Kick-off: FPV freestyle quadcopter frame with its video unit, on a display stand

Drone shops and flying schools want a frame that can stand on the counter, be built up in class, and then take a customer's own motors and electronics. We expect 200 a year. The making cost should stay under €110, without the camera and video unit. Cost ranks above stiffness for this run; if they collide, tell us what we lose.

Owner's parts it must accept:
- Motors: four M3 screws on a 16 mm circle, 15 N thrust each. Propellers are 130 mm and run up to 30 mm above the motor seat.
- Flight stack: 30.5 mm square, M3, 18 mm tall.
- Battery: 200 g, 22.2 V nominal, 25.2 V full, with 4 A of ripple to be filtered.
- Action camera: 160 g, two-lug hinge (3 mm finger between 3.2 mm gaps), M5 bolt.

Supplied with the frame:
- Flight camera: 20 mm wide, two M2 holes in each side, adjustable from 15 to 30 degrees up.
- Video transmitter: 33.5 mm square, 13 mm high, M2 holes on a 20 mm square, 10 W from a 9 V supply.
- Two 11 mm antennas, above the propellers and at least 25 mm apart between centres.

Targets:
- Fits a 250 mm square shelf space without propellers.
- No more than 260 g with video unit and stand.
- Carries battery and action camera at full thrust, at a take-off mass of 700 g.
- A motor seat rises no more than 0.6 mm at full thrust.
- Withstands a 50 N sideways knock at a motor seat.
- A broken arm can be changed with hand keys while the flight stack stays in place.
- Lands on its own soft feet.
- On its stand, with the battery on, it stays up on a 5 degree slope.

Use is outdoors in dry weather, with crashes expected. Processes and suppliers are open.

## Design

**What full thrust does to the frame**

Four motors at 15 N lift 0.7 kg: 60 / 0.7 = 86 m/s², about 9 g. The 160 g action camera then weighs 14 N and the 200 g battery 18 N. Each arm carries 15 N upward at its tip. The 50 N knock acts sideways at the same place.

**How long the arms must be**

The propellers set the lower limit and the shelf the upper. I put the motors at x ±87, y ±86 mm from the centre. Neighbouring discs are then at least 42 mm apart, and a blade passes the nose by about 3 mm. An arm 5 mm shorter would put the disc over the nose. With guards and antennas the frame is about 220 mm square.

**Separate arms or one cross**

A one-piece cross needs no root joints. It also needs a blank of about 205 × 205 mm in thick sheet, and one broken arm scraps it all. Four separate arms nest in strips of about 127 × 23 mm, under a third of that area, and can be replaced singly. I take separate arms, clamped between a bottom and a middle plate. All four are one part; two are turned over.

Each arm has two M3 screws from below. The outer one runs on into a post and the inner one into a press nut. Thrust levers on the plates' edge, 86 mm from the motor: 15 × 86 = 1,290 N·mm. Over the 14.8 mm to the inner screw this is about 90 N, against roughly 670 N of preload at 0.4 N·m.

Sideways, two screws in 3.2 mm holes, 11 mm apart, could let an arm turn about 1 degree. A side key on two of the stack screws therefore bears on the flanks of a front and a rear arm. Left and right roots meet on the centre line and stop the opposite swing.

**Phenolic against carbon and aluminium**

The shank is 10.6 × 5 mm, so I = 110 mm⁴.

- Carbon laminate, at 55 GPa, bends 15 × 86³ / (3 × 55,000 × 110) = 0.53 mm and is light: four arms weigh about 47 g. Five-millimetre carbon sheet is also the dearest material in the frame.
- Aluminium needs about 4.5 mm for the stiffness target. Four such arms weigh 76 g, which would take the product to about 280 g.
- Phenolic laminate is cheap and routs cleanly. At 8 GPa it bends 15 × 86³ / (3 × 8,000 × 110) = 3.6 mm. Reaching 0.6 mm would take just over 9 mm of sheet, or 77 g for four arms, again about 280 g.

The brief ranks cost above stiffness, but 3.6 mm is six times the limit, on a frame made for freestyle. The arms are therefore carbon, where it gains most; keys and plates are phenolic. Should a costing show that carbon arms break the €110, the same outline can be cut from phenolic, and the 3.6 mm is what we lose. Strength is ample: where the shank starts to flare, 15 N × 75 mm gives 25 MPa, and the 50 N knock gives 37 MPa, against more than 400 MPa.

The phenolic plates yield too. Between the front and rear roots they carry the thrust of two arms, 2 × 1,290 N·mm, as about 370 N along each plate, 7 mm apart. Beside the windows a plate has some 37 mm² and stretches by 370 / (37 × 8,000) = 0.125%. Over the 12.5 mm from the middle to the roots this leans an arm by 2 × 0.00125 × 12.5 / 7 = 0.0045, which over some 80 mm is 0.36 mm at the motor. The plates' outlines suit carbon unchanged, and that is what I advise for hard flying.

**Two decks, 20 mm apart**

The flight stack needs 18 mm. Six aluminium posts of 20 mm hold the top plate over the middle plate. Two front posts of 25 mm run from the bottom plate to a doubler under the top plate's nose, because the camera needs the depth of both levels. Printed side walls would save screws, but the plates would then be clamped on plastic that settles.

The plates are 2 mm thick. With 18 N at the worst place on the 58 mm span between posts, 20 mm from one end, the 16 mm of top plate left beside a pair of windows sees 236 / 10.7 = 22 MPa. Phenolic laminate bears about 100 MPa in bending, so even a threefold peak at a window's corner, 66 MPa, stays below it. The two screws under the battery are countersunk flush.

**Soft and tough pieces**

The arm guards are the landing feet and take the blows. They are TPU, and 800 a year can pay for a simple two-part mould. They reach 8 mm below the arm, which puts them 3.4 mm below the bumper's chin, the next lowest piece. A level landing at 1 m/s brings 0.35 J. Four arms that each give 0.9 mm at 15 N take this up, with the work of the weight, in about 3.35 mm: ½ × 67 × 3.35² = 376 N·mm. Guards 3 mm shorter would stand only 0.4 mm proud, and the nylon chin would strike.

Bumper, action camera mount, antenna holder and capacitor holder are needed once per frame and have undercuts. Four more moulds would break the cost aim. They are printed in PA12 powder, which is tough and needs no supports. Bumper and holders grip their 5 mm posts by slit sleeves reamed to 4.95 mm. Bumper and antenna holder end 0.3 mm below the post tops, so the plates clamp on metal.

**Aiming the cameras**

The flight camera pivots on M2 screws between the bumper's cheeks. A second screw on each side, 5.5 mm above, runs in an arc slot that stops the tilt at 10 and 35 degrees. At 0.05 N·m each screw clamps with about 125 N. The two locking screws alone hold 2 × 125 × 0.2 × 5.5 = 275 N·mm. The 16 g camera at 9 g, with its weight 10 mm off the pivot, asks for 14 N·mm.

The action camera mount has three fingers and an M5 × 18 bolt. The square nut lies in a slot that the top plate closes from below. Four aluminium sleeves carry the screws' clamp through the printed flange.

**Power, leads and antennas**

Two 35 V capacitors, rated for 2.5 A of ripple each, give 5 A against the 4 A required. A small FR4 board joins them across the battery rail, and two short tails go to the owner's speed controller. The transmitter takes its 9 V at a socket that faces the centre bay.

The camera lead runs along the middle plate under the flight stack to the transmitter. The antenna coaxes run down a channel in the tail and up a straight 4 mm bore in each stalk.

**Stand**

A 3 mm steel rod, bent 30 degrees, is welded into a steel foot and screws into a press nut in the bottom plate. The foot is 51 mm wide and reaches 65 mm from the rod towards the nose. A round 51 mm disc would hold the frame with its battery, but not with the 160 g action camera alone: the centre of mass then lies about 36 mm ahead of the rod, beyond the disc's edge. In a shop or class somebody will fit the camera first. A window keeps the foot at 26 g. The lowest guard hangs about 32 mm above the counter.

**Assembly and service**

1. Fit press nuts, transmitter and rear posts to the middle plate, and the stand's press nut to the bottom plate.
2. Lay keys and arms on the bottom plate, add the middle plate, and drive the inner arm and stack screws.
3. Add the centre posts with the outer arm screws, then the front posts.
4. Slide on the bumper with its camera, then the capacitor holder, the capacitors with their board, and the antenna holder. Seat the antennas and connect the leads.
5. Close with doubler, top plate and action camera mount. Stretch on the guards, screw the frame to its stand with the nose over the long end of the foot, and lock it with the nut.

To change an arm, undo its motor, then its two root screws, and pull it outward.

**Check against the brief**

- Owner's and supplied parts: met at the stated hole patterns; 20 mm between the decks, or 18.5 mm above the press nuts, for the 18 mm stack.
- Propeller clearance: about 3 mm at the nose at rest. At full thrust the arms and their roots lean each propeller inward by (0.009 + 0.0045) × 30 = 0.4 mm, which leaves about 2.5 mm; this is to be tested.
- Camera tilt: met, 10 to 35 degrees.
- Antennas: met, about 33 mm between centres; their lowest edge is 9 mm above the highest propeller.
- Ripple: met, 5 A.
- Shelf space: met, about 220 mm square.
- Mass: estimated at 252 g, which leaves 8 g; to be weighed.
- Full thrust: arms at 25 MPa and top plate at 22 MPa are adequate; the printed action camera mount is to be tested at 14 N.
- Motor seat rise: missed, about 0.9 mm against 0.6 mm. The carbon arm alone bends 0.53 mm; the phenolic plates add some 0.36 mm at its root, which is to be measured. This is the price of phenolic plates. A carbon bottom and middle plate would take off most of the 0.36 mm; whether the seat then stays within 0.6 mm, and whether the €110 bears them, has to be worked out.
- 50 N knock: arm adequate at 37 MPa; the keyed root is to be tested.
- Arm change: met, two root screws with the stack in place.
- Soft feet: fitted, but not shown to keep the chin off the ground. The feet stand 3.4 mm proud when unloaded. At 700 g each arm gives 1.7 × 0.9 / 15 = 0.1 mm, and in a level landing at 1 m/s about 3.35 mm, which leaves next to nothing, and the give of the TPU comes on top. Deeper guards or a shallower chin must be worked out before release. Harder or tilted landings can still bring the nylon chin down; to be tested.
- Stand: estimated to tip at about 12 degrees with the battery, with or without the action camera: the centre of mass is then up to 120 mm high and 25.5 mm from the foot's sides. With the camera alone it is about 107 mm high and 29 mm behind the foot's front end, and the stand tips sideways at about 13 degrees. To be tested.
- Cost: not costed. Phenolic plates, one arm shape, one mould and printed one-offs serve it; carbon arms work against it, so the frame must be costed with them before release.
- Outdoor use: the materials suit dry weather. Crash strength is not shown; drop tests must settle whether guards, bumper and arm roots need more material.

The model does not yet have a carbon bottom and middle plate, nor deeper guards or a shallower chin.

design.py (build123d, millimetres) builds the pieces and their assembly, and ends with product, the parts list, where each made piece names the folder of its shop programs. Its other words: bodies: what moves as one, the first standing still; joins: how the copies of a body hold; joints: a tree, each at 0 in the pose drawn; holds_by: the pair that keeps a setting, or hand, or load; stops: copies that meet at the end of a range; cables: drawn only; order: each copy with the way it comes from, and how far; show: about six seconds of the product at work; comes_out: pulls right out; carries: the load of its use; yearly: how many are made in a year; spec: the ratings, loads, sizes and flows of such a product; tools: tool points with their payload. Part 1 of 2:

FILE: design.py
"""FPV freestyle quadcopter frame with its video unit, on a display stand."""

import math

from build123d import *


# Frame coordinates: x to the craft's left, y to the tail, z up from the underside of the bottom plate.
# Outlines are corners (x, y) or (x, y, radius); a half outline is mirrored about its centre line.

# ---- levels
PLATE_T = 2
ARM_T = 5
POST_L = 20
Z_ARM = PLATE_T
Z_MIDDLE = Z_ARM + ARM_T
Z_DECK = Z_MIDDLE + PLATE_T
Z_TOP = Z_DECK + POST_L
Z_ROOF = Z_TOP + PLATE_T
Z_DOUBLER = Z_TOP - PLATE_T
FRONT_POST_L = Z_DOUBLER - Z_ARM

# ---- holes and fasteners
M2_CLEAR, M3_CLEAR = 2.2, 3.2
M2_PRINTED, M3_PRINTED, M5_PRINTED = 2.4, 3.4, 5.5
PRESS_NUT_HOLE = 4.2
SUNK_HEAD = 2.24  # ISO 10642: head over thread diameter
SUNK_HEAD_D, SMALL_SINK_D = 3 * SUNK_HEAD, 2 * SUNK_HEAD
FLUSH_HEAD_D, FLUSH_RIM, TOP_SCREW_L = 6, 0.2, 8  # DIN 7991 M3
TOP_SINK_D = FLUSH_HEAD_D + 2 * FLUSH_RIM  # these heads lie flush, so that the battery rests on the plate
EDGE_BREAK, LEAD_IN = 0.3, 0.4
POST_D, POST_CORE, POST_THREAD_L, POST_MOUTH_D = 5, 2.5, 9, 3.4
CUP_D, CUP_H = 8, 2.2
PRINT_PLAY = 0.3
GRIP = 0.05  # a reamed seat in a nylon print is so much smaller than what it grips
SLEEVE_BORE, SLEEVE_SLIT = POST_D - GRIP, 1.2  # slit sleeves spring on to their posts without play
GLUE_GAP = 0.4

# ---- screw places, for the craft's left side
FRONT_POST = (17.2, -65.5)
CENTRE_POST = (16, 29)
REAR_POST = (10, 74.5)
ARM_NUT = (5.4, 26.5)
STACK = 30.5  # flight stack square, M3

# ---- arm: u runs outward along it from the motor axis, v across it
ARM_SWEEP = 38.8
ARM_L = 91
MOTOR_PCD, MOTOR_BORE = 16, 6  # motor face: four M3 on a 16 mm circle
SHANK_HALF = 5.3
ROOT_KEY_SIDE, ROOT_NUT_SIDE = 7, 8.8  # half widths under the plates
ROOT_END_Y = 12.5
ROOT_PLAY = 0.05
ROOT_FLARE = [(-77, -SHANK_HALF, 40), (-86, -ROOT_KEY_SIDE, 10)], [(-95, ROOT_NUT_SIDE, 20), (-74, SHANK_HALF, 80)]
PAD = [(-15, SHANK_HALF, 22), (-5.5, 10.2, 4), (0, 8.4, 3), (10.8, 11.5, 1.5), (13, 8, 1.5), (5.6, 0, 5)]
KEY_LOBE_R, KEY_WAIST = 4.5, (10.8, 15.2)

# ---- plates
BOTTOM_OUTLINE = [(0, -71), (21.4, -71, 4.5), (20.2, -62, 10), (14.4, -49, 25), (18.2, -35, 10), (23.8, -24, 6), (17.6, -9, 20),
                  (17.6, 9, 20), (23.8, 24, 6), (17.5, 36, 5), (0, 32)]
MIDDLE_OUTLINE = [(0, -33), (16.5, -36, 5), (23, -24.5, 7), (20.3, -14, 6), (15.6, -8.5, 7), (15.6, 8.5, 7), (20.3, 14, 6), (23, 24.5, 7),
                  (15.2, 40, 12), (15.2, 48.8, 1), (13.8, 50, 1.3), (13.8, 54, 1.3), (15.2, 55.2, 1), (15.2, 61, 20), (18.4, 74, 4), (13.5, 79, 4), (0, 79)]
TOP_OUTLINE = [(0, -57.8), (9.6, -57.8, 4), (13.6, -70.3, 3.5), (21.8, -70, 4), (16, -46, 30), (17.2, -37, 10), (21.5, -29, 5), (13.6, -20, 12),
               (13.6, 19.5, 12), (22.2, 29, 4.8), (13.2, 39, 14), (14.2, 78.3, 3.6), (6.6, 78.3, 2.5), (4.3, 72.3, 2.5), (0, 72.3)]
# the doubler's bridge bows round the camera's barrel, and leaves a bay over the gland in which the lead bends; alike on both sides
DOUBLER_OUTLINE = [(0, -53.9, 6), (5.8, -57.2, 1.5), (9.6, -57.2, 4), *TOP_OUTLINE[2:4], (17, -50, 2),
                   (13, -50, 1.5), (10.4, -54.4, 1.5), (5.6, -54.4, 1.5), (0, -50.6, 3)]
TOP_SLOT_Y, TOP_PITCH = 2.5, 24
TOP_SLOT = [(0, -8.6, 2.2), (4, -3.6, 4), (4, 4.4, 4), (0, 8.6, 2.6)]
TOP_EYE = [(8.7, -5.6, 1.5), (8.7, 5.6, 1.5), (2.2, 0.8, 1.8)]
LEAD_WINDOW = (0, -23, 5.8)  # x, y, radius
CROSS_END = [(0, 2.6, 1.5), (5.6, 9, 2.5), (5, 16.6, 3), (-5, 16.6, 3), (-5.6, 9, 2.5)]
CROSS_SIDE = [(2.6, 0, 1.5), (10, -7.4, 1.5), (10, 7.4, 1.5)]
TAIL_WINDOWS = [[(-8, 35.5, 2.5), (8, 35.5, 2.5), (0, 50.5, 2)], [(-8, 70.5, 2.5), (8, 70.5, 2.5), (0, 56.5, 2)]]
NOSE_WINDOWS = [[(-5.5, -47.5, 2), (5.5, -47.5, 2), (5.5, -36, 2), (-5.5, -36, 2)],
                [(-8, -67, 2), (8, -67, 2), (5, -53, 2), (-5, -53, 2)]]

# ---- arm guard: half sections at heights from the arm's top face; it is widest at the floor of its pocket, where the mould parts
GUARD_H = 13
GUARD_GRIP = 0.25  # the pocket is stretched over the horns by so much a side
GUARD_SECTIONS = {
    0: [(0.6, 0), (0.6, 11.4, 0.4), (8, 12.6, 10), (15.2, 15.2, 2), (18.8, 10, 2), (9.6, 0, 7)],
    -2: [(0.5, 0), (0.5, 12, 0.4), (8, 13.1, 10), (16.1, 16.8, 2.5), (20.2, 10.4, 2.5), (10.4, 0, 7)],
    -ARM_T: [(0.4, 0), (0.4, 12.1, 0.4), (8, 13.2, 10), (16.2, 17, 2.5), (20.4, 10.4, 2.5), (10.6, 0, 7)],
    -GUARD_H: [(0.6, 0), (0.6, 10.2, 0.4), (8, 11.2, 10), (14.6, 13.6, 1.5), (17.4, 9.8, 1.5), (8.2, 0, 7)]}
SOLE_SECTIONS = {-ARM_T: [(-11.2, 0), (-11.2, 6, 3), (-6, 9.9, 4), (2, 8.2, 0.5), (2, 0)],
                 -ARM_T - 1: [(-11.1, 0), (-11.1, 5.9, 3), (-6, 9.8, 4), (2, 8.1, 0.5), (2, 0)],
                 -GUARD_H: [(-8, 0), (-8, 4.4, 1.5), (-5.4, 7.4, 2), (2, 8, 0.5), (2, 0)]}
MOTOR_HEAD_D, MOTOR_HEAD_DEPTH = 6, GUARD_H - ARM_T - 2  # wells for the heads of the motors' M3x10 screws, the inner two open to the side

# ---- flight camera: a 20 mm unit with two M2 holes in each side
CAMERA_PIVOT = (-58.8, 15)  # y, z
CAMERA_TILT, CAMERA_RANGE = 25, (10, 35)
CAMERA_W, CAMERA_H, BEZEL_D, GLASS_D = 20, 19, 23.3, 16
CAMERA_NOSE, CAMERA_BACK, CAMERA_BOX = 15.2, 8.6, 4
CAMERA_LOCK = 5.5  # the locking screw lies this far above the pivot
CAMERA_TAP = 4
CAMERA_CABLE, CAMERA_GLAND = (-6, 3, CAMERA_H / 2), (2.8, 0.8)  # its own lead leaves by a gland: diameter, height
CHEEK_T, WASHER_T, SPRING_WASHER_T = 2.5, 0.3, 0.5
SLOT_OVERRUN = 2  # degrees that the locking screw runs on in the slot's play

# ---- bumper: half sections by height, cut off in front by a sloping face
CHIN_DEPTH, BUMPER_FLOOR = 2.6, 1.3
BUMPER_TOP = Z_DOUBLER - PRINT_PLAY  # the posts stand proud of the print, so that the plates are clamped on metal
CHIN_BACK = BOTTOM_OUTLINE[0][1] - PRINT_PLAY  # the chin passes the bottom plate, so the bumper slides down its fitted posts
BUMPER_BACK = [(21.4, -61.4, 3.2), (12, -61.4, 1), (0, -61.4)]
BUMPER_SECTIONS = {
    Z_ARM: [(0, -80.4), (9.6, -80.2, 9), (15.4, -72.3, 3), (21.5, -69.2, 3.2), *BUMPER_BACK],
    7: [(0, -84), (11, -83.4, 9), (16.2, -73.4, 8), (21.6, -68.4, 3.2), *BUMPER_BACK],
    14: [(0, -87), (13.2, -86, 9), (17, -73.2, 12), (21.6, -68, 3.2), *BUMPER_BACK],
    BUMPER_TOP: [(0, -87), (14.6, -86, 9), (17.6, -71, 4), (21.5, -68.2, 3.2), *BUMPER_BACK]}
CHIN = [(0, -80.4), (9.6, -80.2, 9), (15.6, CHIN_BACK, 1), (0, CHIN_BACK)]
CHIN_SECTIONS = {-CHIN_DEPTH: [(0, -79.4), (9, -79.2, 8), (14.8, CHIN_BACK, 1), (0, CHIN_BACK)], -1: CHIN, Z_ARM: CHIN}
MOUTH_TOP, MOUTH_SLOPE = (-70.4, Z_DOUBLER), 30
MOUTH = [(0, -22.6), (13, -22.6, 10.5), (15.6, 12), (0, 12)]
THROAT = [(0, -20.4), (10.6, -20.4, 6), (10.6, 12), (0, 12)]
THROAT_DEPTH = 10
CHEEK = [(-64.5, Z_ARM), (-57, Z_ARM), (-51.5, 9, 5), (-51.5, 22, 3), (-55, BUMPER_TOP, 2), (-64.5, BUMPER_TOP)]

# ---- action camera mount: three fingers with 3.2 mm gaps and an M5 bolt
MOUNT_T = 2.6
Z_MOUNT = Z_ROOF + MOUNT_T
MOUNT_SLEEVE_D = 5  # aluminium sleeves carry the screws' clamp through the printed flange
MOUNT_BORE = MOUNT_SLEEVE_D - GRIP
MOUNT_OUTLINE = [(0, -56.6), (9.2, -56.6, 3), (13.6, -70.3, 3.5), (22.4, -70, 4), (16, -46, 30), (17.2, -37, 10), (21.5, -29, 4), (16.5, -23.6, 3.5), (9, -29.5, 10), (0, -29.5)]
HINGE = (-46, 42.8)  # y, z
FINGER_T, FINGER_GAP, FINGERS_W = 3, 3.2, 16.2
FINGER = [(-54, Z_ROOF), (-62.2, 43.6), (-52.4, 50.2, 8), (-44.4, 50.4, 8), (-36.4, 44.4, 0.6), (-36.4, Z_ROOF)]
FOOT_RIM = [(0, -50), (14, -50, 1), (14, -31, 8), (0, -31)]
FINGER_FOOT = {Z_MOUNT: FOOT_RIM, Z_MOUNT + 0.3: FOOT_RIM,
               Z_MOUNT + 0.7: [(0, -50), (11.6, -50, 1), (11.6, -33.2, 5.6), (0, -33.2)],
               Z_MOUNT + 1.8: [(0, -50), (9.4, -50, 1), (9.4, -35.2, 3.2), (0, -35.2)],
               Z_MOUNT + 4: [(0, -50), (7.9, -50, 1), (7.9, -36.6, 1), (0, -36.6)]}
FINGER_GAP_SIDE = [(-62.4, 45), (-50, 36.8), (-34, 40.8), (-34, 55), (-62.4, 55)]
LUG_R = 7.8  # room for the action camera's lugs
HINGE_BOLT_L, HINGE_PITCH = 18, 0.8
HINGE_NUT_FLATS, HINGE_NUT_T = 8, 2.7  # DIN 562 M5, square
NUT_PLAY, NUT_WALL = 0.3, 1.4  # the nut lies in a slot in the right finger, between two walls
NUT_SEAT_X = -FINGER_T / 2 - FINGER_GAP - NUT_WALL
NUT_BOSS_X = NUT_SEAT_X - HINGE_NUT_T - NUT_PLAY - NUT_WALL
NUT_BOSS = {-FINGERS_W / 2: [(-53, Z_MOUNT), (-39, Z_MOUNT), (-39, 46.2, 1), (-42, 48.6, 1), (-52, 48.6, 2)],
            NUT_BOSS_X: [(-51.4, Z_MOUNT), (-40.4, Z_MOUNT), (-40.4, 46.2, 1), (-42, 47.6, 1), (-51.4, 47.6, 1)]}
CRADLE_LIP, CRADLE_SLOPE = (-64.1, 42.6), 42
# half sections of the cradle and of its seat, by depth behind the sloping rim
CRADLE = {0: [(0, -0.4), (19.2, 1.6, 8.8), (19.2, 18), (0, 18)], -20: [(0, -9), (16.4, -5, 11), (16.4, 18), (0, 18)]}
CRADLE_SEAT = {0.2: [(0, 1.7), (17, 3.4, 6.6), (17, 20), (0, 20)], -16: [(0, 4.4), (14.8, 6, 5), (14.8, 20), (0, 20)]}
KEEL_SEAM = 0.6  # depth of the seam down the cradle's keel
CRADLE_SIDE = [(-66, Z_ROOF), (-66, 42.5), (-58, 49.9, 3), (-51.2, 45.4, 3), (-51.2, 38.6, 3), (-43, Z_ROOF)]

# ---- antenna holder: five-sided sections (centre, corner radius) up the left stalk
STALK = [((8.2, 84.6, 12), 2.6), ((8.6, 87.6, 20), 5), ((10.6, 94.4, 40), 7.2), ((13.8, 97.4, 49.6), 9.6), ((21.9, 101.8, 63.7), 9.4)]
SOCKET_WALL, SOCKET_DEPTH, SOCKET_RIM = 1.6, 13, 0.5
ANTENNA_D, ANTENNA_L, ANTENNA_SUNK = 11, 11, 6
COAX_WAY, COAX_OUT = 4, (7.4, 85.2, 17)  # one straight bore from the seat out through the stalk's foot passes the antenna's plug
COAX_SLIT = (8.6, 1.6, 9)  # open below: the coax is laid in it, from the bore to the channel
REAR_SLEEVE_D = 7.8
REAR_GRIP_H, REAR_SLIT_H = 9, 10.5  # the sleeve is slit and grips behind the transmitter; above, it is a closed ring
REAR_SLEEVE_TOP = Z_TOP - PRINT_PLAY  # the top plate is clamped on the posts, clear of the print
TAIL_BLOCK = [(0, 74), (10, 74), (10.4, 80, 2), (8.6, 85.6, 2), (8, 90), (0, 90)]
TAIL_SIDE = [(70, Z_DECK), (79, Z_DECK), (89.6, 19.6), (89.6, 24), (85.6, 28), (85.6, 31), (82.6, 32, 1.5), (78.8, 31, 1), (78.8, REAR_SLEEVE_TOP), (70, REAR_SLEEVE_TOP)]
TAIL_CROWN = [(0, Z_DECK), (15, Z_DECK), (15, Z_TOP), (10, Z_TOP), (8, 32.4), (4.6, 32.4), (2, 28.8, 2), (0, 28.8)]  # two lobes and a saddle
LEAD_WAY_W, LEAD_WAY_Y = 9.4, 78.4  # upright channel for the coax and the receiver's lead

# ---- video transmitter: 25.5 and 20 mm squares, M2
VTX_Y, VTX_W, VTX_H, VTX_BOSSES = 53.5, 33.5, 13, 25.5
VTX_HOLES, VTX_TAP = 20, 4  # it is screwed down by the smaller square, whose countersinks keep clear of the tail's edge
VTX_SHOULDER, VTX_BOSS_D, VTX_CROWN, VTX_SEAM = 10, 5.6, 15, 2.6  # height of the corners, their bosses, the plain middle, height of the lid's seam
FIN_PITCH, FIN_DEPTH, VENT_PITCH = 2.4, 2, 1.8
SUPPLY_SOCKET, SUPPLY_IN, SOCKET_SHELL = (10.8, 4.1, 4.2), (0, 2.6), 0.7  # JST GH, six ways: size; x and height of its middle
VIDEO_PLUG, VIDEO_IN, PLUG_DEPTH = (4.4, 4, 2.2), (-10.5, 6), 1.5
COAX_WELL, COAX_IN = (8.4, 5.5, 2.6), (2.2, 13.6)  # two U.FL sockets in a well that is open to the top and the tail
COAX_STUD, COAX_PLUG = (2, 1.2), (2.8, 1.8)  # diameter, height
PLUG_GRIP = 0.03

# ---- capacitors and their board
CAP = (6.1, -40.4)
CAP_D, CAP_L = 10.4, 20  # a 10 x 20 can in its sleeve, which may measure 10.5 x 21.5
CAP_BORE = CAP_D + GLUE_GAP
CAP_LEADS, CAP_LEAD_HOLE = 5, 1
CAP_WALL, CAP_SLEEVE_H, HOLDER_H, HOLDER_SLEEVE_D, HOLDER_SLIT = 1.5, 13, 6.4, 8.4, 2.4
HOLDER_WEB = [(8, -46), (12.8, -37, 6), (18.6, -31.6), (14, -27), (8, -33, 6), (2.6, -36.2)]
BOARD_T, Z_BOARD = 1, 25.5  # the longest can leaves 2 mm free at its vent
BOARD_REST = (4, 9)  # the board stops on a rib between the cans
PEG_D, PEG_Y, PEG_TOP = 2.6, 3, Z_TOP - PRINT_PLAY
PEG_HOLE = PEG_D + 2 * PRINT_PLAY
BOARD_OUTLINE = [(0, -5.4), (11.4, -5.4, 5), (11.4, 4.6, 4), (5.4, 10.4, 2), (0, 10.4)]
TAIL_AT, TAIL_HOLE, TAIL_D = (2.4, 7.8), 1.6, 2.3  # two 18 AWG tails

# ---- stand: for the frame alone or with its battery, its action camera or both
PITCH = 30  # nose down
FOOT_T, FOOT_HOLE = 1.2, 3.3
FOOT_OUTLINE = [(25.5, 25.5, 25), (25.5, -65.5, 25)]  # long towards the nose, where the action camera hangs over
FOOT_WINDOW = [(17.5, -12.5, 12), (17.5, -57.5, 17)]
ROD_D, ROD_BEND_R, ROD_THREAD_L = 3, 6, 8
ROD_KNEE_Z, ROD_NECK = 81, 8  # height of the knee, and from there to the bottom plate
STAND_HOLE = (0, -4)
ROD_TIP = PLATE_T + 1.5

UPRIGHT = (Align.CENTER, Align.CENTER, Align.MIN)
HANGING = (Align.CENTER, Align.CENTER, Align.MAX)
AFT_UPRIGHT = (Align.CENTER, Align.MIN, Align.MIN)


def both(x, y):
    return [(x, y), (-x, y)]


def four(x, y):
    return [(x, y), (-x, y), (-x, -y), (x, -y)]


def mirrored(half):
    """A whole outline from its half at x >= 0."""
    return [*half, *[(-c[0], *c[1:]) for c in reversed(half) if c[0]]]


def mirrored_v(half):
    """A whole outline from its half at v >= 0."""
    return [*half, *[(c[0], -c[1], *c[2:]) for c in reversed(half) if c[1]]]


def outline(corners):
    """A face of lines and tangent arcs; a corner that lies on a straight run is passed over."""
    points = [Vector(c[0], c[1]) for c in corners]
    turns = []
    for k, (corner, p) in enumerate(zip(corners, points)):
        back, on = (points[k - 1] - p).normalized(), (points[(k + 1) % len(points)] - p).normalized()
        half = math.radians(back.get_angle(on)) / 2
        radius = corner[2] if len(corner) > 2 else 0
        if half < math.pi / 2 - 1e-6:
            reach = radius / math.tan(half)
            turns.append((p + back * reach, p + (back + on).normalized() * (radius / math.sin(half) - radius), p + on * reach, radius))
    edges = []
    for (start, crown, end, radius), following in zip(turns, turns[1:] + turns[:1]):
        if radius:
            edges.append(Edge.make_three_point_arc(start, crown, end))
        edges.append(Edge.make_line(end, following[0]))
    face = Face(Wire(edges))
    return face if face.normal_at().Z > 0 else -face


def stacked(sections, whole=mirrored, base=Plane.XY):
    """A faceted body through half sections at their heights above base."""
    return Solid.make_loft([base.offset(z) * outline(whole(half)).outer_wire() for z, half in sections.items()], ruled=True)


def sloping(point, slope):
    """A plane through (y, z) that faces forward and up by slope; its y runs up the slope."""
    return Plane((0, *point), x_dir=(1, 0, 0), z_dir=(0, -math.cos(math.radians(slope)), math.sin(math.radians(slope))))


ARM_WAY = Vector(1, 0).rotate(Axis.Z, ARM_SWEEP)
MOTOR = Vector(CENTRE_POST) + ARM_WAY * ARM_L
ARM_PLANE = Plane(MOTOR, x_dir=ARM_WAY, z_dir=(0, 0, 1))
MOTOR_HOLES = four(MOTOR_PCD / 8 ** 0.5, MOTOR_PCD / 8 ** 0.5)
VTX_SCREWS = [(x, VTX_Y + y) for x, y in four(VTX_HOLES / 2, VTX_HOLES / 2)]
STACK_SCREWS = four(STACK / 2, STACK / 2)
MOUNT_SCREWS = [*both(*FRONT_POST), *both(CENTRE_POST[0], -CENTRE_POST[1])]


def on_arm(x, y):
    """(u, v) of a place on the rear left arm."""
    return tuple(ARM_PLANE.to_local_coords(Vector(x, y)))[:2]


def flank(v, x=None, y=None):
    """Where the line v of the rear left arm crosses the given x or y."""
    start = ARM_PLANE.from_local_coords((0, v))
    return start + ARM_WAY * ((x - start.X) / ARM_WAY.X if y is None else (y - start.Y) / ARM_WAY.Y)


def arm_outline():
    root = [flank(-ROOT_KEY_SIDE, y=ROOT_END_Y), Vector(ROOT_PLAY, ROOT_END_Y), flank(ROOT_NUT_SIDE, x=ROOT_PLAY)]
    key_side, nut_side = ROOT_FLARE
    return outline([*mirrored_v(PAD), *key_side, *[(*on_arm(p.X, p.Y), 1) for p in root], *nut_side])


def make_arm():
    with BuildPart() as arm:
        with BuildSketch():
            add(arm_outline())
            Circle(MOTOR_BORE / 2, mode=Mode.SUBTRACT)
            with Locations(*MOTOR_HOLES, on_arm(*CENTRE_POST), on_arm(*ARM_NUT)):
                Circle(M3_CLEAR / 2, mode=Mode.SUBTRACT)
        extrude(amount=ARM_T)
    return arm.part


def make_side_key():
    inner, outer = KEY_WAIST
    lobe = STACK / 2 + KEY_LOBE_R
    heel, toe = (flank(-ROOT_KEY_SIDE - ROOT_PLAY, x=x) for x in (inner, lobe))
    with BuildPart() as key:
        with BuildSketch():
            add(outline(mirrored_v([(inner, 0), (inner, heel.Y, 1), (lobe, toe.Y, 2), (lobe, 12.5, 4), (outer, 7, 8), (outer, 0)])))
            with Locations((STACK / 2, STACK / 2), (STACK / 2, -STACK / 2)):
                Circle(M3_CLEAR / 2, mode=Mode.SUBTRACT)
        extrude(amount=ARM_T)
    return key.part


def cross_windows():
    """Rear, left, right and front window of the centre bay."""
    end, side = outline(CROSS_END), outline(CROSS_SIDE)
    return [end, side, Rot(0, 0, 180) * side, Rot(0, 0, 180) * end]


def make_bottom_plate():
    with BuildPart() as plate:
        with BuildSketch():
            add(outline(mirrored(BOTTOM_OUTLINE)))
            add([*cross_windows()[:3], *map(outline, NOSE_WINDOWS)], mode=Mode.SUBTRACT)
            with Locations(*both(*FRONT_POST), *four(*CENTRE_POST), *four(*ARM_NUT), *STACK_SCREWS):
                Circle(M3_CLEAR / 2, mode=Mode.SUBTRACT)
            with Locations(STAND_HOLE):
                Circle(PRESS_NUT_HOLE / 2, mode=Mode.SUBTRACT)
        extrude(amount=PLATE_T)
    return plate.part


def make_middle_plate():
    with BuildPart() as plate:
        with BuildSketch():
            add(outline(mirrored(MIDDLE_OUTLINE)))
            add([*cross_windows(), *map(outline, TAIL_WINDOWS)], mode=Mode.SUBTRACT)
            with Locations(*four(*CENTRE_POST), *both(*REAR_POST)):
                Circle(M3_CLEAR / 2, mode=Mode.SUBTRACT)
            with Locations(*four(*ARM_NUT), *STACK_SCREWS):
                Circle(PRESS_NUT_HOLE / 2, mode=Mode.SUBTRACT)
        extrude(amount=PLATE_T)
        with Locations(*[Pos(place) * Rot(180, 0, 0) for place in VTX_SCREWS]):
            CounterSinkHole(M2_CLEAR / 2, SMALL_SINK_D / 2, counter_sink_angle=90)
    return plate.part


def make_top_plate():
    slot, eye = outline(mirrored(TOP_SLOT)), outline(TOP_EYE)
    with BuildPart() as plate:
        with BuildSketch():
            add(outline(mirrored(TOP_OUTLINE)))
            with Locations(*[(0, TOP_SLOT_Y + k * TOP_PITCH) for k in range(3)]):
                add(slot, mode=Mode.SUBTRACT)
            with Locations(*[(0, TOP_SLOT_Y + (k - 0.5) * TOP_PITCH) for k in range(4)]):
                add([eye, outline([(-x, y, r) for x, y, r in TOP_EYE])], mode=Mode.SUBTRACT)
            with Locations(LEAD_WINDOW[:2]):
                Circle(LEAD_WINDOW[2], mode=Mode.SUBTRACT)
            with Locations(*MOUNT_SCREWS, *both(*REAR_POST)):
                Circle(M3_CLEAR / 2, mode=Mode.SUBTRACT)
        extrude(amount=PLATE_T)
        with Locations(*[(x, y, PLATE_T) for x, y in both(*CENTRE_POST)]):
            CounterSinkHole(M3_CLEAR / 2, TOP_SINK_D / 2, counter_sink_angle=90)
    return plate.part


def make_nose_doubler():
    with BuildPart() as plate:
        with BuildSketch():
            add(outline(mirrored(DOUBLER_OUTLINE)))
            with Locations(*both(*FRONT_POST)):
                Circle(M3_CLEAR / 2, mode=Mode.SUBTRACT)
        extrude(amount=PLATE_T)
    return plate.part


def make_post(length=POST_L):
    with BuildPart() as post:
        Cylinder(POST_D / 2, length, align=UPRIGHT)
        chamfer(post.edges().filter_by(GeomType.CIRCLE), EDGE_BREAK)
        Hole(POST_CORE / 2)
        with Locations(Pos(0, 0, length), Rot(180, 0, 0)):
            CounterSinkHole(1.5, POST_MOUTH_D / 2, POST_THREAD_L, 90)  # M3
    return post.part


def make_front_post():
    return make_post(FRONT_POST_L)


def make_cup_washer():
    with BuildPart() as washer:
        Cylinder(CUP_D / 2, CUP_H, align=UPRIGHT)
        chamfer(washer.edges().filter_by(GeomType.CIRCLE).sort_by(Axis.Z)[-1], EDGE_BREAK)
        with Locations((0, 0, CUP_H)):
            CounterSinkHole(M3_CLEAR / 2, SUNK_HEAD_D / 2, counter_sink_angle=90)
    return washer.part


def make_mount_sleeve():
    with BuildPart() as sleeve:
        Cylinder(MOUNT_SLEEVE_D / 2, MOUNT_T, align=UPRIGHT)
        chamfer(sleeve.edges().filter_by(GeomType.CIRCLE).sort_by(Axis.Z)[-1], EDGE_BREAK)
        Hole(M3_CLEAR / 2)
    return sleeve.part


def make_arm_guard():
    shoe, sole = stacked(GUARD_SECTIONS, mirrored_v), stacked(SOLE_SECTIONS, mirrored_v)
    rim = outline(mirrored_v([(-30, 0), (-30, SHANK_HALF), *PAD])).outer_wire()
    pocket = Solid.make_loft([Pos(0, 0, z) * rim.offset_2d(by) for z, by in ((0, LEAD_IN / 2), (-2 * LEAD_IN, -GUARD_GRIP), (-ARM_T, -GUARD_GRIP))], ruled=True)
    with BuildPart() as guard:
        add([shoe, sole])
        add(pocket, mode=Mode.SUBTRACT)
        with Locations(Plane.XY.offset(-GUARD_H).rotated((180, 0, 0))):
            Hole(MOTOR_BORE / 2)
            with Locations(*MOTOR_HOLES):
                CounterBoreHole(M3_PRINTED / 2, MOTOR_HEAD_D / 2, MOTOR_HEAD_DEPTH)
        with BuildSketch(Plane.XY.offset(-GUARD_H)):
            for u, v in MOTOR_HOLES[1:3]:
                SlotCenterPoint((2 * u, 2 * v), (u, v), MOTOR_HEAD_D)
        extrude(amount=MOTOR_HEAD_DEPTH, mode=Mode.SUBTRACT)
    return guard.part


def lock_screw(tilt):
    """(y, z) of the camera's locking screw."""
    return (CAMERA_PIVOT[0] + CAMERA_LOCK * math.sin(math.radians(tilt)), CAMERA_PIVOT[1] + CAMERA_LOCK * math.cos(math.radians(tilt)))


def sleeve_bore(d, z0, z1, both_ends=False):
    """A bore with a lead-in at its foot, or at both ends."""
    r = d / 2
    top = [(r, z1 - LEAD_IN), (r + LEAD_IN, z1)] if both_ends else [(r, z1)]
    return Solid.revolve(Plane.XZ * outline([(0, z0), (r + LEAD_IN, z0), (r, z0 + LEAD_IN), *top, (0, z1)]), 360, Axis.Z)


def make_bumper():
    face = sloping(MOUTH_TOP, MOUTH_SLOPE)
    mouth = stacked({0.2: MOUTH, -THROAT_DEPTH: THROAT, -30: THROAT}, base=face)
    with BuildPart() as bumper:
        add([stacked(BUMPER_SECTIONS), stacked(CHIN_SECTIONS)])
        split(bisect_by=face, keep=Keep.BOTTOM)
        add(mouth.split(Plane.XY.offset(Z_ARM + BUMPER_FLOOR)), mode=Mode.SUBTRACT)
        with Locations((0, CHIN_BACK, Z_ARM + BUMPER_FLOOR)):  # room for the camera
            Box(CAMERA_W, 30, Z_TOP, align=AFT_UPRIGHT, mode=Mode.SUBTRACT)
        for x in (CAMERA_W / 2, -CAMERA_W / 2 - CHEEK_T):
            extrude(Plane.YZ.offset(x) * outline(CHEEK), amount=CHEEK_T)
        with BuildSketch(Plane.YZ):  # pivot, and the arc slot whose ends stop the tilt
            with Locations(CAMERA_PIVOT):
                Circle(M2_PRINTED / 2)
            SlotArc(Edge.make_three_point_arc(*map(lock_screw, (CAMERA_RANGE[0] + SLOT_OVERRUN, CAMERA_TILT, CAMERA_RANGE[1] - SLOT_OVERRUN))), M2_PRINTED)
        extrude(amount=CAMERA_W, both=True, mode=Mode.SUBTRACT)
        with Locations(*[(*place, Z_ARM) for place in both(*FRONT_POST)]):  # slit at the back: a blow on the nose bears on the closed side
            add(sleeve_bore(SLEEVE_BORE, 0, FRONT_POST_L), mode=Mode.SUBTRACT)
            Box(SLEEVE_SLIT, POST_D, FRONT_POST_L, align=AFT_UPRIGHT, mode=Mode.SUBTRACT)
    return bumper.part


HINGE_NUT_SEAT = Plane((NUT_SEAT_X, *HINGE), x_dir=(0, 0, 1), z_dir=(-1, 0, 0))


def make_action_mount():
    lip = sloping(CRADLE_LIP, CRADLE_SLOPE)
    seam = {depth: [(0, half[0][1] + KEEL_SEAM), (2 * KEEL_SEAM, half[0][1] - KEEL_SEAM), (0, half[0][1] - KEEL_SEAM)] for depth, half in CRADLE.items()}
    boss = Solid.make_loft([Plane.YZ.offset(x) * outline(side).outer_wire() for x, side in NUT_BOSS.items()], ruled=True)
    slot_w, slot_t = HINGE_NUT_FLATS + NUT_PLAY, HINGE_NUT_T + NUT_PLAY
    with BuildPart() as mount:
        add(stacked(CRADLE, base=lip))
        add(stacked(seam, base=lip), mode=Mode.SUBTRACT)
        extrude(Plane.YZ * outline(CRADLE_SIDE), amount=25, both=True, mode=Mode.INTERSECT)
        add(stacked(CRADLE_SEAT, base=lip), mode=Mode.SUBTRACT)
        extrude(Plane.YZ * outline(FINGER), amount=FINGERS_W / 2, both=True)
        extrude(Pos(0, 0, Z_ROOF) * outline(mirrored(MOUNT_OUTLINE)), amount=MOUNT_T)
        add([stacked(FINGER_FOOT), boss])
        for x in (FINGER_T / 2, -FINGER_T / 2 - FINGER_GAP):
            with BuildSketch(Plane.YZ.offset(x)):
                with Locations(HINGE):
                    Circle(LUG_R)
                add(outline(FINGER_GAP_SIDE))
            extrude(amount=FINGER_GAP, mode=Mode.SUBTRACT)
        with Locations(Plane((NUT_BOSS_X, *HINGE), z_dir=(1, 0, 0))):
            Cylinder(M5_PRINTED / 2, FINGERS_W / 2 - NUT_BOSS_X, align=UPRIGHT, mode=Mode.SUBTRACT)
        with BuildSketch(Plane.XY.offset(Z_ROOF)):  # the nut's slot opens downward, where the top plate shuts it
            with Locations((NUT_SEAT_X - slot_t / 2, HINGE[0])):
                Rectangle(slot_t, slot_w)
        extrude(amount=HINGE[1] + HINGE_NUT_FLATS / 2 - Z_ROOF, mode=Mode.SUBTRACT)
        chamfer(mount.faces().sort_by(Axis.Z)[0].inner_wires()[0].edges(), LEAD_IN)
        with Locations(*MOUNT_SCREWS):
            add(sleeve_bore(MOUNT_BORE, Z_ROOF, Z_MOUNT), mode=Mode.SUBTRACT)
    return mount.part


SOCKET_WAY = (Vector(STALK[-1][0]) - Vector(STALK[-2][0])).normalized()


def stalk_plane(centre):
    return Plane(centre, x_dir=Vector(0, 1, 0).cross(SOCKET_WAY), z_dir=SOCKET_WAY)


SOCKET = stalk_plane(STALK[-1][0])


def pentagon(radius):
    return outline([(radius * math.cos(math.radians(72 * k)), radius * math.sin(math.radians(72 * k)), radius / 10) for k in range(5)])


ANTENNA_SEAT = SOCKET.offset(-ANTENNA_SUNK - ANTENNA_L)
COAX_BORE = Plane(COAX_OUT, z_dir=ANTENNA_SEAT.origin - Vector(COAX_OUT))


def make_antenna_holder():
    *neck, (mouth, radius) = STALK
    sections = [*neck, (Vector(mouth) - SOCKET_WAY * SOCKET_RIM, radius), (mouth, radius - SOCKET_RIM)]
    stalk = Solid.make_loft([stalk_plane(centre) * pentagon(r).outer_wire() for centre, r in sections], ruled=True)
    with BuildPart() as holder:
        with BuildSketch(Plane.XY.offset(Z_DECK)):
            add(outline(mirrored(TAIL_BLOCK)))
            with Locations(*both(*REAR_POST)):
                Circle(REAR_SLEEVE_D / 2)
        extrude(amount=POST_L + 5)
        extrude(Plane.YZ * outline(TAIL_SIDE), amount=20, both=True, mode=Mode.INTERSECT)
        extrude(Plane.XZ * outline(mirrored(TAIL_CROWN)), amount=-100, mode=Mode.INTERSECT)
        add(stalk)
        extrude(SOCKET.offset(1) * pentagon(radius - SOCKET_WALL / math.cos(math.radians(36))), amount=-SOCKET_DEPTH - 1, mode=Mode.SUBTRACT)
        with Locations(ANTENNA_SEAT):
            Cylinder((ANTENNA_D + GLUE_GAP) / 2, ANTENNA_L, align=UPRIGHT, mode=Mode.SUBTRACT)
        with Locations(COAX_BORE):
            Cylinder(COAX_WAY / 2, 2 * (ANTENNA_SEAT.origin - COAX_BORE.origin).length + COAX_WAY, mode=Mode.SUBTRACT)
        with Locations(Plane((0, LEAD_WAY_Y, Z_DECK), x_dir=(COAX_OUT[0], COAX_OUT[1] - LEAD_WAY_Y, 0), z_dir=(0, 0, 1))):
            Box(*COAX_SLIT, align=(Align.MIN, Align.CENTER, Align.MIN), mode=Mode.SUBTRACT)
        with BuildSketch(Plane.XY.offset(Z_DECK)):
            SlotCenterPoint((0, REAR_POST[1]), (0, LEAD_WAY_Y), LEAD_WAY_W)
        extrude(amount=POST_L + 5, mode=Mode.SUBTRACT)
        with Locations((*REAR_POST, Z_DECK)):
            add(sleeve_bore(SLEEVE_BORE, 0, REAR_GRIP_H), mode=Mode.SUBTRACT)
            with Locations((0, 0, REAR_GRIP_H)):
                Cylinder((POST_D + PRINT_PLAY) / 2, POST_L - REAR_GRIP_H, align=UPRIGHT, mode=Mode.SUBTRACT)
            Box(SLEEVE_SLIT, POST_D, REAR_SLIT_H, align=(Align.CENTER, Align.MAX, Align.MIN), mode=Mode.SUBTRACT)
        split(bisect_by=Plane.YZ)
        mirror(about=Plane.YZ)
    return holder.part


def make_capacitor_holder():
    posts = both(CENTRE_POST[0], -CENTRE_POST[1])
    with BuildPart() as holder:
        with BuildSketch(Plane.XY.offset(Z_DECK)):
            add(outline(HOLDER_WEB))
            mirror(about=Plane.YZ)
            with Locations(*posts):
                Circle(HOLDER_SLEEVE_D / 2)
        extrude(amount=HOLDER_H)
        with Locations(*[(*place, Z_DECK) for place in both(*CAP)]):
            Cylinder(CAP_BORE / 2 + CAP_WALL, CAP_SLEEVE_H, align=UPRIGHT)
            add(sleeve_bore(CAP_BORE, 0, CAP_SLEEVE_H, both_ends=True), mode=Mode.SUBTRACT)
        with BuildSketch(Plane.XY.offset(Z_DECK + HOLDER_H)):
            with Locations((0, CAP[1])):
                Rectangle(*BOARD_REST)
            with Locations(*both(*CAP)):
                Circle(CAP_BORE / 2, mode=Mode.SUBTRACT)
        extrude(amount=Z_BOARD - Z_DECK - HOLDER_H)
        with Locations((0, CAP[1] + PEG_Y, Z_BOARD)):
            Cylinder(PEG_D / 2, PEG_TOP - Z_BOARD, align=UPRIGHT)
        chamfer(holder.edges().group_by(Axis.Z)[-1], LEAD_IN)
        with Locations(*[(*place, Z_DECK) for place in posts]):
            add(sleeve_bore(SLEEVE_BORE, 0, HOLDER_H), mode=Mode.SUBTRACT)
            Box(HOLDER_SLIT, HOLDER_SLEEVE_D, HOLDER_H, align=AFT_UPRIGHT, mode=Mode.SUBTRACT)
    return holder.part


CAP_PINS = [(x + side * CAP_LEADS / 2, 0) for x in (CAP[0], -CAP[0]) for side in (1, -1)]


def make_filter_board():
    with BuildPart() as board:
        with BuildSketch():
            add(outline(mirrored(BOARD_OUTLINE)))
            with Locations(*CAP_PINS):
                Circle(CAP_LEAD_HOLE / 2, mode=Mode.SUBTRACT)
            with Locations(*both(*TAIL_AT)):
                Circle(TAIL_HOLE / 2, mode=Mode.SUBTRACT)
            with Locations((0, PEG_Y)):
                Circle(PEG_HOLE / 2, mode=Mode.SUBTRACT)
        extrude(amount=BOARD_T)
    return board.part


# ---- bought units

CAMERA_SCREWS = [(side, z) for side in (1, -1) for z in (0, CAMERA_LOCK)]


def make_camera():
    """Pivot at the origin, looking along -y."""
    with BuildPart() as camera:
        extrude(Plane.YZ * outline(mirrored_v([(-CAMERA_BOX, 0), (-CAMERA_BOX, CAMERA_H / 2), (CAMERA_BACK, CAMERA_H / 2, 4), (CAMERA_BACK, 0)])),
                amount=CAMERA_W / 2, both=True)
        with BuildSketch(Plane.XZ.offset(2)):  # barrel
            Circle(BEZEL_D / 2)
            Rectangle(CAMERA_W, BEZEL_D, mode=Mode.INTERSECT)
        extrude(amount=CAMERA_NOSE - 2)
        with BuildSketch(Plane.XZ.offset(CAMERA_NOSE)):  # hood above and below the lens
            Circle(BEZEL_D / 2)
            Circle(BEZEL_D / 2 - 1, mode=Mode.SUBTRACT)
            Rectangle(12, BEZEL_D, mode=Mode.INTERSECT)
        extrude(amount=0.8)
        with Locations(Plane.XZ.offset(CAMERA_NOSE)):
            CounterSinkHole(GLASS_D / 2, GLASS_D / 2 + 0.6, 1.5, 120)
        with Locations(*[Plane((side * CAMERA_W / 2, 0, z), z_dir=(side, 0, 0)) for side, z in CAMERA_SCREWS]):
            Hole(1, CAMERA_TAP)
        with Locations(CAMERA_CABLE):
            Cylinder(CAMERA_GLAND[0] / 2, CAMERA_GLAND[1], align=UPRIGHT)
    return camera.part


def make_camera_lens():
    with BuildPart() as lens:
        with Locations(Plane.XZ.offset(CAMERA_NOSE - 1.5)):
            Cylinder(GLASS_D / 2, 1, align=UPRIGHT)
            with Locations((0, 0, -2.5)):
                Sphere(4.2, arc_size1=50, align=None)
    return lens.part


def plug_section(width, height):
    """Keyed by one cut corner."""
    w, h = width / 2, height / 2
    return outline([(-w, -h), (w, -h), (w, h / 2), (w - h / 2, h), (-w, h)])


def make_transmitter():
    half, corner = VTX_W / 2, (VTX_W - VTX_BOSSES + VTX_BOSS_D) / 2
    with BuildPart() as unit:
        with BuildSketch():
            RectangleRounded(VTX_W, VTX_W, 2.5)
        extrude(amount=VTX_H)
        chamfer(unit.edges().group_by(Axis.Z)[-1], 1.8)
        with BuildSketch(Plane.XY.offset(VTX_SHOULDER)):  # corners, stepped down round the screw bosses
            with GridLocations(VTX_W - corner, VTX_W - corner, 2, 2):
                Rectangle(corner, corner)
            with GridLocations(VTX_BOSSES, VTX_BOSSES, 2, 2):
                Circle(VTX_BOSS_D / 2, mode=Mode.SUBTRACT)
            Rectangle(VTX_BOSSES, VTX_BOSSES, mode=Mode.SUBTRACT)
        extrude(amount=VTX_H, mode=Mode.SUBTRACT)
        with BuildSketch(Plane.XY.offset(VTX_H)):  # cooling fins run out from the plain middle to all four sides
            with PolarLocations(half, 4), GridLocations(0, FIN_PITCH, 1, 7):
                Rectangle(VTX_W - VTX_CROWN, 0.6 * FIN_PITCH)
        extrude(amount=-FIN_DEPTH, mode=Mode.SUBTRACT)
        with BuildSketch(Plane.XY.offset(VTX_SEAM)):
            RectangleRounded(VTX_W + 1, VTX_W + 1, 3)
            RectangleRounded(VTX_W - 0.6, VTX_W - 0.6, 2.2, mode=Mode.SUBTRACT)
        extrude(amount=0.3, mode=Mode.SUBTRACT)
        for side in (1, -1):
            with BuildSketch(Plane.YZ.offset(side * half)):  # vents, card slot, lamp and link button
                with Locations(*[(-12.7 + k * VENT_PITCH, 6.2) for k in range(9)], *[(10.4 + k * VENT_PITCH, 6.2) for k in range(2)]):
                    Rectangle(1.1, 4.2)
                with Locations((0, 9.8)):
                    Rectangle(12, 1.2)
                with Locations((3.8, 5.8)):
                    Circle(0.6)
                with Locations((7, 5.8)):
                    Circle(1.2)
            extrude(amount=-side * 1.5, mode=Mode.SUBTRACT)
        with BuildSketch(Plane.XZ.offset(half)):
            with Locations((0, 7.4)), GridLocations(VENT_PITCH, 0, 7, 1):
                Rectangle(1.1, 3.6)
            with Locations(VIDEO_IN):
                add(plug_section(VIDEO_PLUG[0] - PLUG_GRIP, VIDEO_PLUG[2]))
        extrude(amount=-PLUG_DEPTH, mode=Mode.SUBTRACT)
        with Locations((SUPPLY_IN[0], -half, SUPPLY_IN[1])):
            Box(*SUPPLY_SOCKET, align=(Align.CENTER, Align.MIN, Align.CENTER), mode=Mode.SUBTRACT)
        with Locations((0, half, VTX_H)):
            Box(*COAX_WELL, align=(Align.CENTER, Align.MAX, Align.MAX), mode=Mode.SUBTRACT)
        with Locations(*[(*place, VTX_H - COAX_WELL[2]) for place in both(*COAX_IN)]):
            Cylinder(COAX_STUD[0] / 2, COAX_STUD[1], align=UPRIGHT)
        for square in (VTX_HOLES, VTX_BOSSES):
            with Locations(Pos(0, 0, VTX_H), Rot(180, 0, 0)), GridLocations(square, square, 2, 2):
                Hole(1, VTX_TAP)
    return unit.part


def make_antenna():
    with BuildPart() as antenna:
        Cylinder(ANTENNA_D / 2, ANTENNA_L, align=UPRIGHT)
        fillet(antenna.edges().filter_by(GeomType.CIRCLE), 1)
    return antenna.part


def make_capacitor():
    with BuildPart() as can:
        Cylinder(CAP_D / 2, CAP_L, align=UPRIGHT)
        fillet(can.edges().filter_by(GeomType.CIRCLE), 0.5)
        with Locations((0, 0, CAP_L - 2.4)):  # crimp
            Torus(CAP_D / 2 + 0.3, 0.8, mode=Mode.SUBTRACT)
        with Locations(*[(x, 0, CAP_L) for x in (CAP_LEADS / 2, -CAP_LEADS / 2)]):
            Cylinder(0.3, BOARD_T + 0.8, align=UPRIGHT)
    return can.part


def make_socket():
    """The transmitter's own, with its mouth toward -y."""
    with BuildPart() as socket:
        Box(*SUPPLY_SOCKET, align=(Align.CENTER, Align.MIN, Align.CENTER))
        extrude(Plane.XZ * plug_section(SUPPLY_SOCKET[0] - 2 * SOCKET_SHELL, SUPPLY_SOCKET[2] - 2 * SOCKET_SHELL), amount=-3, mode=Mode.SUBTRACT)
    return socket.part


def make_video_plug():
    with BuildPart() as plug:
        extrude(Plane.XZ * plug_section(VIDEO_PLUG[0], VIDEO_PLUG[2]), amount=VIDEO_PLUG[1])
    return plug.part


def make_coax_plug():  # U.FL
    with BuildPart() as plug:
        Cylinder(COAX_PLUG[0] / 2, COAX_PLUG[1], align=UPRIGHT)
        Box(1.5, COAX_PLUG[0], COAX_PLUG[1], align=AFT_UPRIGHT)
        Cylinder((COAX_STUD[0] - PLUG_GRIP) / 2, COAX_STUD[1], align=UPRIGHT, mode=Mode.SUBTRACT)
    return plug.part


# ---- standard parts

def make_screw(head, d, length, key):
    """head: its side from the shank outward and up, as (radius, z); key: the hexagon socket across flats."""
    top = head[-1][1]
    with BuildPart() as screw:
        revolve(Plane.XZ * outline([(0, -length), (0.38 * d, -length), (d / 2, 0.12 * d - length), *head, (0, top)]), Axis.Z)
        with BuildSketch(Plane.XY.offset(top)):
            RegularPolygon(key / 2, 6, major_radius=False)
        extrude(amount=-0.55 * key, mode=Mode.SUBTRACT)
    return screw.part


def make_button_screw(d, length):  # ISO 7380
    return make_screw([(d / 2, 0), (0.95 * d, 0), (0.95 * d, 0.1 * d), (0.75 * d, 0.45 * d, 0.8 * d), (0.42 * d, 0.55 * d)], d, length, {3: 2, 5: 3}[d])


def make_sunk_screw(d, length):  # ISO 10642
    return make_screw([(d / 2, d * (1 - SUNK_HEAD) / 2), (d * SUNK_HEAD / 2, 0)], d, length, {2: 1.3, 3: 2}[d])


def make_flush_screw():  # DIN 7991 M3
    return make_screw([(1.5, 1.5 - TOP_SINK_D / 2), (FLUSH_HEAD_D / 2, -FLUSH_RIM), (FLUSH_HEAD_D / 2, 0)], 3, TOP_SCREW_L, 2)


def make_cap_screw():  # ISO 4762 M2x6
    return make_screw([(1, 0), (1.9, 0), (1.9, 1.8), (1.75, 2)], 2, 6, 1.5)


def make_washer(thickness):  # M2: ISO 7089, and DIN 137 drawn flat
    with BuildPart() as washer:
        Cylinder(2.5, thickness, align=UPRIGHT)
        Hole(M2_CLEAR / 2)
    return washer.part


def make_press_nut():  # M3
    with BuildPart() as nut:
        Cylinder(3.15, 1.5, align=UPRIGHT)
        Cylinder(PRESS_NUT_HOLE / 2, 0.9, align=HANGING)
        Hole(1.5)
    return nut.part


def make_nut(d, flats, height, sides=6):  # ISO 4032, or square
    with BuildPart() as nut:
        with BuildSketch():
            RegularPolygon(flats / 2, sides, major_radius=False, rotation=180 / sides)
            Circle(d / 2, mode=Mode.SUBTRACT)
        extrude(amount=height)
    return nut.part


# ---- display stand

def make_stand_foot():
    with BuildPart() as foot:
        with BuildSketch():
            add(outline(mirrored(FOOT_OUTLINE)))
            add(outline(mirrored(FOOT_WINDOW)), mode=Mode.SUBTRACT)
            Circle(FOOT_HOLE / 2, mode=Mode.SUBTRACT)
        extrude(amount=FOOT_T)
    return foot.part


NECK_WAY = Vector(0, 0, 1).rotate(Axis.X, PITCH)


def make_stand_rod():
    knee = Vector(0, 0, ROD_KNEE_Z)
    with BuildPart() as rod:
        with BuildLine():
            FilletPolyline((0, 0, 0), knee, knee + NECK_WAY * (ROD_NECK + ROD_TIP), radius=ROD_BEND_R)
        with BuildSketch():
            Circle(ROD_D / 2)
        sweep()
    return rod.part


FRAME = Pos(0, 0, ROD_KNEE_Z) * Rot(PITCH, 0, 0) * Pos(-STAND_HOLE[0], -STAND_HOLE[1], ROD_NECK)


CAMERA = FRAME * Pos(0, *CAMERA_PIVOT) * Rot(-CAMERA_TILT, 0, 0)
CHEEK_SEATS = [CAMERA * Pos(side * (CAMERA_W / 2 + CHEEK_T), 0, z) * Rot(0, side * 90, 0) for side, z in CAMERA_SCREWS]
ANTENNA_WAYS = [(side * SOCKET_WAY.X, SOCKET_WAY.Y, SOCKET_WAY.Z) for side in (1, -1)]
ANTENNAS = [FRAME * Plane((x, y, ANTENNA_SEAT.origin.Z), z_dir=direction).location
            for (x, y), direction in zip(both(ANTENNA_SEAT.origin.X, ANTENNA_SEAT.origin.Y), ANTENNA_WAYS)]
BOARD = FRAME * Pos(0, CAP[1], Z_BOARD)
VTX = FRAME * Pos(0, VTX_Y, Z_DECK)
VIDEO = VTX * Pos(VIDEO_IN[0], PLUG_DEPTH - VTX_W / 2, VIDEO_IN[1])
COAX_PLUGS = [VTX * Pos(x, y, VTX_H - COAX_WELL[2]) for x, y in both(*COAX_IN)]
QUARTERS = [Rot(0, 0, 0), Rot(0, 180, 0), Rot(0, 0, 180), Rot(180, 0, 0)]  # two of the arms are turned over
ARMS = [FRAME * Pos(0, 0, Z_ARM + ARM_T / 2) * quarter * ARM_PLANE.location * Pos(0, 0, -ARM_T / 2) for quarter in QUARTERS]
TIPS = [FRAME * Pos(x, y, Z_MIDDLE) * Rot(0, 0, angle)
        for (x, y), angle in zip(four(MOTOR.X, MOTOR.Y), (ARM_SWEEP, 180 - ARM_SWEEP, 180 + ARM_SWEEP, -ARM_SWEEP))]


def up(x, y, z):
    return FRAME * Pos(x, y, z)


def down(x, y, z):
    return FRAME * Pos(x, y, z) * Rot(180, 0, 0)

if __name__ == "__main__":
    arm, guard, key = make_arm(), make_arm_guard(), make_side_key()
    post, front_post, cup = make_post(), make_front_post(), make_cup_washer()
    capacitor, coax_plug, antenna = make_capacitor(), make_coax_plug(), make_antenna()
    press_nut, mount_sleeve = make_press_nut(), make_mount_sleeve()
    post_screw, inner_screw, stack_screw = (make_button_screw(3, length) for length in (8, 12, 28))
    top_screw, mount_screw, outer_screw = make_flush_screw(), make_sunk_screw(3, 14), make_sunk_screw(3, 16)
    camera_screw, unit_screw = make_cap_screw(), make_sunk_screw(2, 5)
    camera_washer, spring_washer = make_washer(WASHER_T), make_washer(SPRING_WASHER_T)
    assembly = Compound(children=[
        Pos() * make_stand_foot(),  # Stand foot-1
        Pos() * make_stand_rod(),  # Stand rod-1
        down(*STAND_HOLE, 0) * make_nut(3, 5.5, 2.4),  # Stand nut-1
        FRAME * make_bottom_plate(),  # Bottom plate-1
        *[place * arm for place in ARMS],  # Arm
        *[place * guard for place in TIPS],  # Arm guard
        *[up(0, 0, Z_ARM) * Rot(0, 0, angle) * key for angle in (0, 180)],  # Side key
        up(0, 0, Z_MIDDLE) * make_middle_plate(),  # Middle plate-1
        up(0, 0, Z_DOUBLER) * make_nose_doubler(),  # Nose doubler-1
        up(0, 0, Z_TOP) * make_top_plate(),  # Top plate-1
        *[up(x, y, Z_DECK) * post for x, y in [*four(*CENTRE_POST), *both(*REAR_POST)]],  # Post
        *[up(x, y, Z_ARM) * front_post for x, y in both(*FRONT_POST)],  # Front post
        *[down(x, y, 0) * cup for x, y in four(*CENTRE_POST)],  # Cup washer
        *[up(x, y, Z_MOUNT) * cup for x, y in MOUNT_SCREWS],  # Cup washer
        *[up(x, y, Z_DECK) * press_nut for x, y in [*four(*ARM_NUT), *STACK_SCREWS]],  # Press nut
        up(*STAND_HOLE, Z_ARM) * press_nut,  # Press nut-9
        *[down(x, y, -CUP_H) * outer_screw for x, y in four(*CENTRE_POST)],  # Outer arm screw
        *[down(x, y, 0) * inner_screw for x, y in four(*ARM_NUT)],  # Inner arm screw
        *[down(x, y, 0) * stack_screw for x, y in STACK_SCREWS],  # Stack screw
        *[down(x, y, 0) * post_screw for x, y in both(*FRONT_POST)],  # Post screw
        *[down(x, y, Z_MIDDLE) * post_screw for x, y in both(*REAR_POST)],  # Post screw
        *[up(x, y, Z_ROOF) * post_screw for x, y in both(*REAR_POST)],  # Post screw
        *[up(x, y, Z_ROOF) * top_screw for x, y in both(*CENTRE_POST)],  # Top screw
        *[up(x, y, Z_MOUNT + CUP_H) * mount_screw for x, y in MOUNT_SCREWS],  # Mount screw
        FRAME * make_bumper(),  # Bumper-1
        FRAME * make_action_mount(),  # Action mount-1
        *[up(x, y, Z_ROOF) * mount_sleeve for x, y in MOUNT_SCREWS],  # Mount sleeve
        FRAME * HINGE_NUT_SEAT.location * make_nut(5, HINGE_NUT_FLATS, HINGE_NUT_T, 4),  # Hinge nut-1
        up(FINGERS_W / 2, *HINGE) * Rot(0, 90, 0) * make_button_screw(5, HINGE_BOLT_L),  # Hinge bolt-1
        FRAME * make_antenna_holder(),  # Antenna holder-1
        *[place * antenna for place in ANTENNAS],  # Antenna
        CAMERA * make_camera(),  # Camera-1
        CAMERA * make_camera_lens(),  # Camera lens-1
        *[place * camera_washer for place in CHEEK_SEATS],  # Camera washer
        *[place * Pos(0, 0, WASHER_T) * spring_washer for place in CHEEK_SEATS],  # Spring washer
        *[place * Pos(0, 0, WASHER_T + SPRING_WASHER_T) * camera_screw for place in CHEEK_SEATS],  # Camera screw
        VTX * make_transmitter(),  # Transmitter-1
        VTX * Pos(SUPPLY_IN[0], -VTX_W / 2, SUPPLY_IN[1]) * make_socket(),  # Supply socket-1
        VIDEO * make_video_plug(),  # Video plug-1
        *[place * coax_plug for place in COAX_PLUGS],  # Coax plug
        *[down(x, y, Z_MIDDLE) * unit_screw for x, y in VTX_SCREWS],  # Transmitter screw
        FRAME * make_capacitor_holder(),  # Capacitor holder-1
        *[up(x, y, Z_BOARD - CAP_L) * capacitor for x, y in both(*CAP)],  # Capacitor
        BOARD * make_filter_board(),  # Filter board-1
    ])


def at(x, y, z, place=FRAME):
    """A point of the frame, or of another place, in the product's coordinates."""
    return list((place * Pos(x, y, z)).position)


def way(x, y, z, place=FRAME):
    return list(Vector(at(x, y, z, place)) - place.position)


def copies(name, *numbers):
    return [f"{name}-{n}" for n in numbers]


def put(names, direction, travel=40):
    return {"put": names, "from": way(*direction), "travel": travel}


def run(point, direction):
    """A point on a cable's way through the frame."""
    return ["frame", at(*point), way(*direction)]


def tapped(d, pitch, start, end):
    return {"male": False, "d": d, "pitch": pitch, "from": list(start), "to": list(end)}


def post_threads(length):
    return [tapped(3, 0.5, (0, 0, 0), (0, 0, POST_THREAD_L)), tapped(3, 0.5, (0, 0, length), (0, 0, length - POST_THREAD_L))]


def tail(finish, x):
    """From the capacitors' board down between the posts, to where the speed controller's battery pads lie."""
    y, bend = CAP[1] + TAIL_AT[1], 4 * TAIL_D
    return {"d": TAIL_D, "finish": finish, "through": [run((x, y, Z_BOARD), BELOW), run((x, y + bend, Z_BOARD - bend), AFT), run((x, -STACK_RUN, Z_BOARD - bend), AFT)]}


def coax(side, plug):
    """From the transmitter down the tail's channel, through the slit and up a stalk to its antenna."""
    def own(x, y, z):
        return (side * x, y, z)

    return {"d": 1.1, "finish": "black rubber", "through": [
        ["frame", at(0, COAX_PLUG[0], COAX_PLUG[1] / 2, plug), way(*AFT)], *[run(own(*point), own(*direction)) for point, direction in COAX_LOOP],
        *[run(own(*point), own(*COAX_BORE.z_dir)) for point in (COAX_OUT, ANTENNA_SEAT.origin)]]}


ABOVE, BELOW, AHEAD, AFT, LEFT, RIGHT = (0, 0, 1), (0, 0, -1), (0, -1, 0), (0, 1, 0), (1, 0, 0), (-1, 0, 0)
STACK_RUN, Z_RUN = 18, Z_DECK + 0.8  # the camera's lead lies on the middle plate, beneath the flight stack
COAX_LOOP = [((1.4, 75, 16), (0, 0.3, -1)), ((3, 81.2, 11.4), (1, 1, 0))]
HINGE_TURNS = (HINGE_BOLT_L - FINGERS_W / 2 + NUT_SEAT_X) / HINGE_PITCH  # until the bolt leaves its nut
BATTERY_SEAT = at(0, CENTRE_POST[1], Z_ROOF)  # between the action mount and the antennas
ALL = (1, 2, 3, 4)
CARBON = {"material": "carbon fibre laminate", "finish": "#38383a plastic"}
PHENOLIC = {"material": "phenolic laminate", "finish": "#626264 plastic"}
SOFT_GREEN = {"material": "TPU", "finish": "#12b53e plastic"}
GREEN = {**SOFT_GREEN, "material": "PA12"}
BRIGHT_ALUMINIUM = {"material": "aluminium 7075-T6", "finish": "aluminium"}
DARK_ALUMINIUM = {"material": "aluminium 7075-T6", "finish": "#303032 anodised"}
BLACK_STEEL = {"material": "mild steel S235", "finish": "#38383a paint"}
CAMERA_UNIT = "digital FPV camera 20 mm, 1/1.3 inch"
VIDEO_UNIT = "digital video transmitter 5.8 GHz, 7.4 to 26.4 V, 10 W, with JST GH DC power socket"

product = {
    "name": "FPV quadcopter frame on its display stand",
    "yearly": 200,
    "pieces": {
        "Stand foot": {"folder": "stand_foot", **BLACK_STEEL},
        "Stand rod": {"folder": "stand_rod", **BLACK_STEEL},
        "Bottom plate": {"folder": "bottom_plate", **PHENOLIC},
        "Middle plate": {"folder": "middle_plate", **PHENOLIC},
        "Top plate": {"folder": "top_plate", **PHENOLIC},
        "Nose doubler": {"folder": "nose_doubler", **PHENOLIC},
        "Arm": {"folder": "arm", **CARBON},
        "Side key": {"folder": "side_key", **PHENOLIC},
        "Post": {"folder": "post", **DARK_ALUMINIUM, "threads": post_threads(POST_L)},
        "Front post": {"folder": "front_post", **DARK_ALUMINIUM, "threads": post_threads(FRONT_POST_L)},
        "Cup washer": {"folder": "cup_washer", **BRIGHT_ALUMINIUM},
        "Mount sleeve": {"folder": "mount_sleeve", **BRIGHT_ALUMINIUM},
        "Arm guard": {"folder": "arm_guard", **SOFT_GREEN},
        "Bumper": {"folder": "bumper", **GREEN},
        "Action mount": {"folder": "action_mount", **GREEN},
        "Antenna holder": {"folder": "antenna_holder", **GREEN},
        "Capacitor holder": {"folder": "capacitor_holder", **GREEN},
        "Filter board": {"folder": "filter_board", "material": "FR4", "finish": "#5a3a86 plastic"},
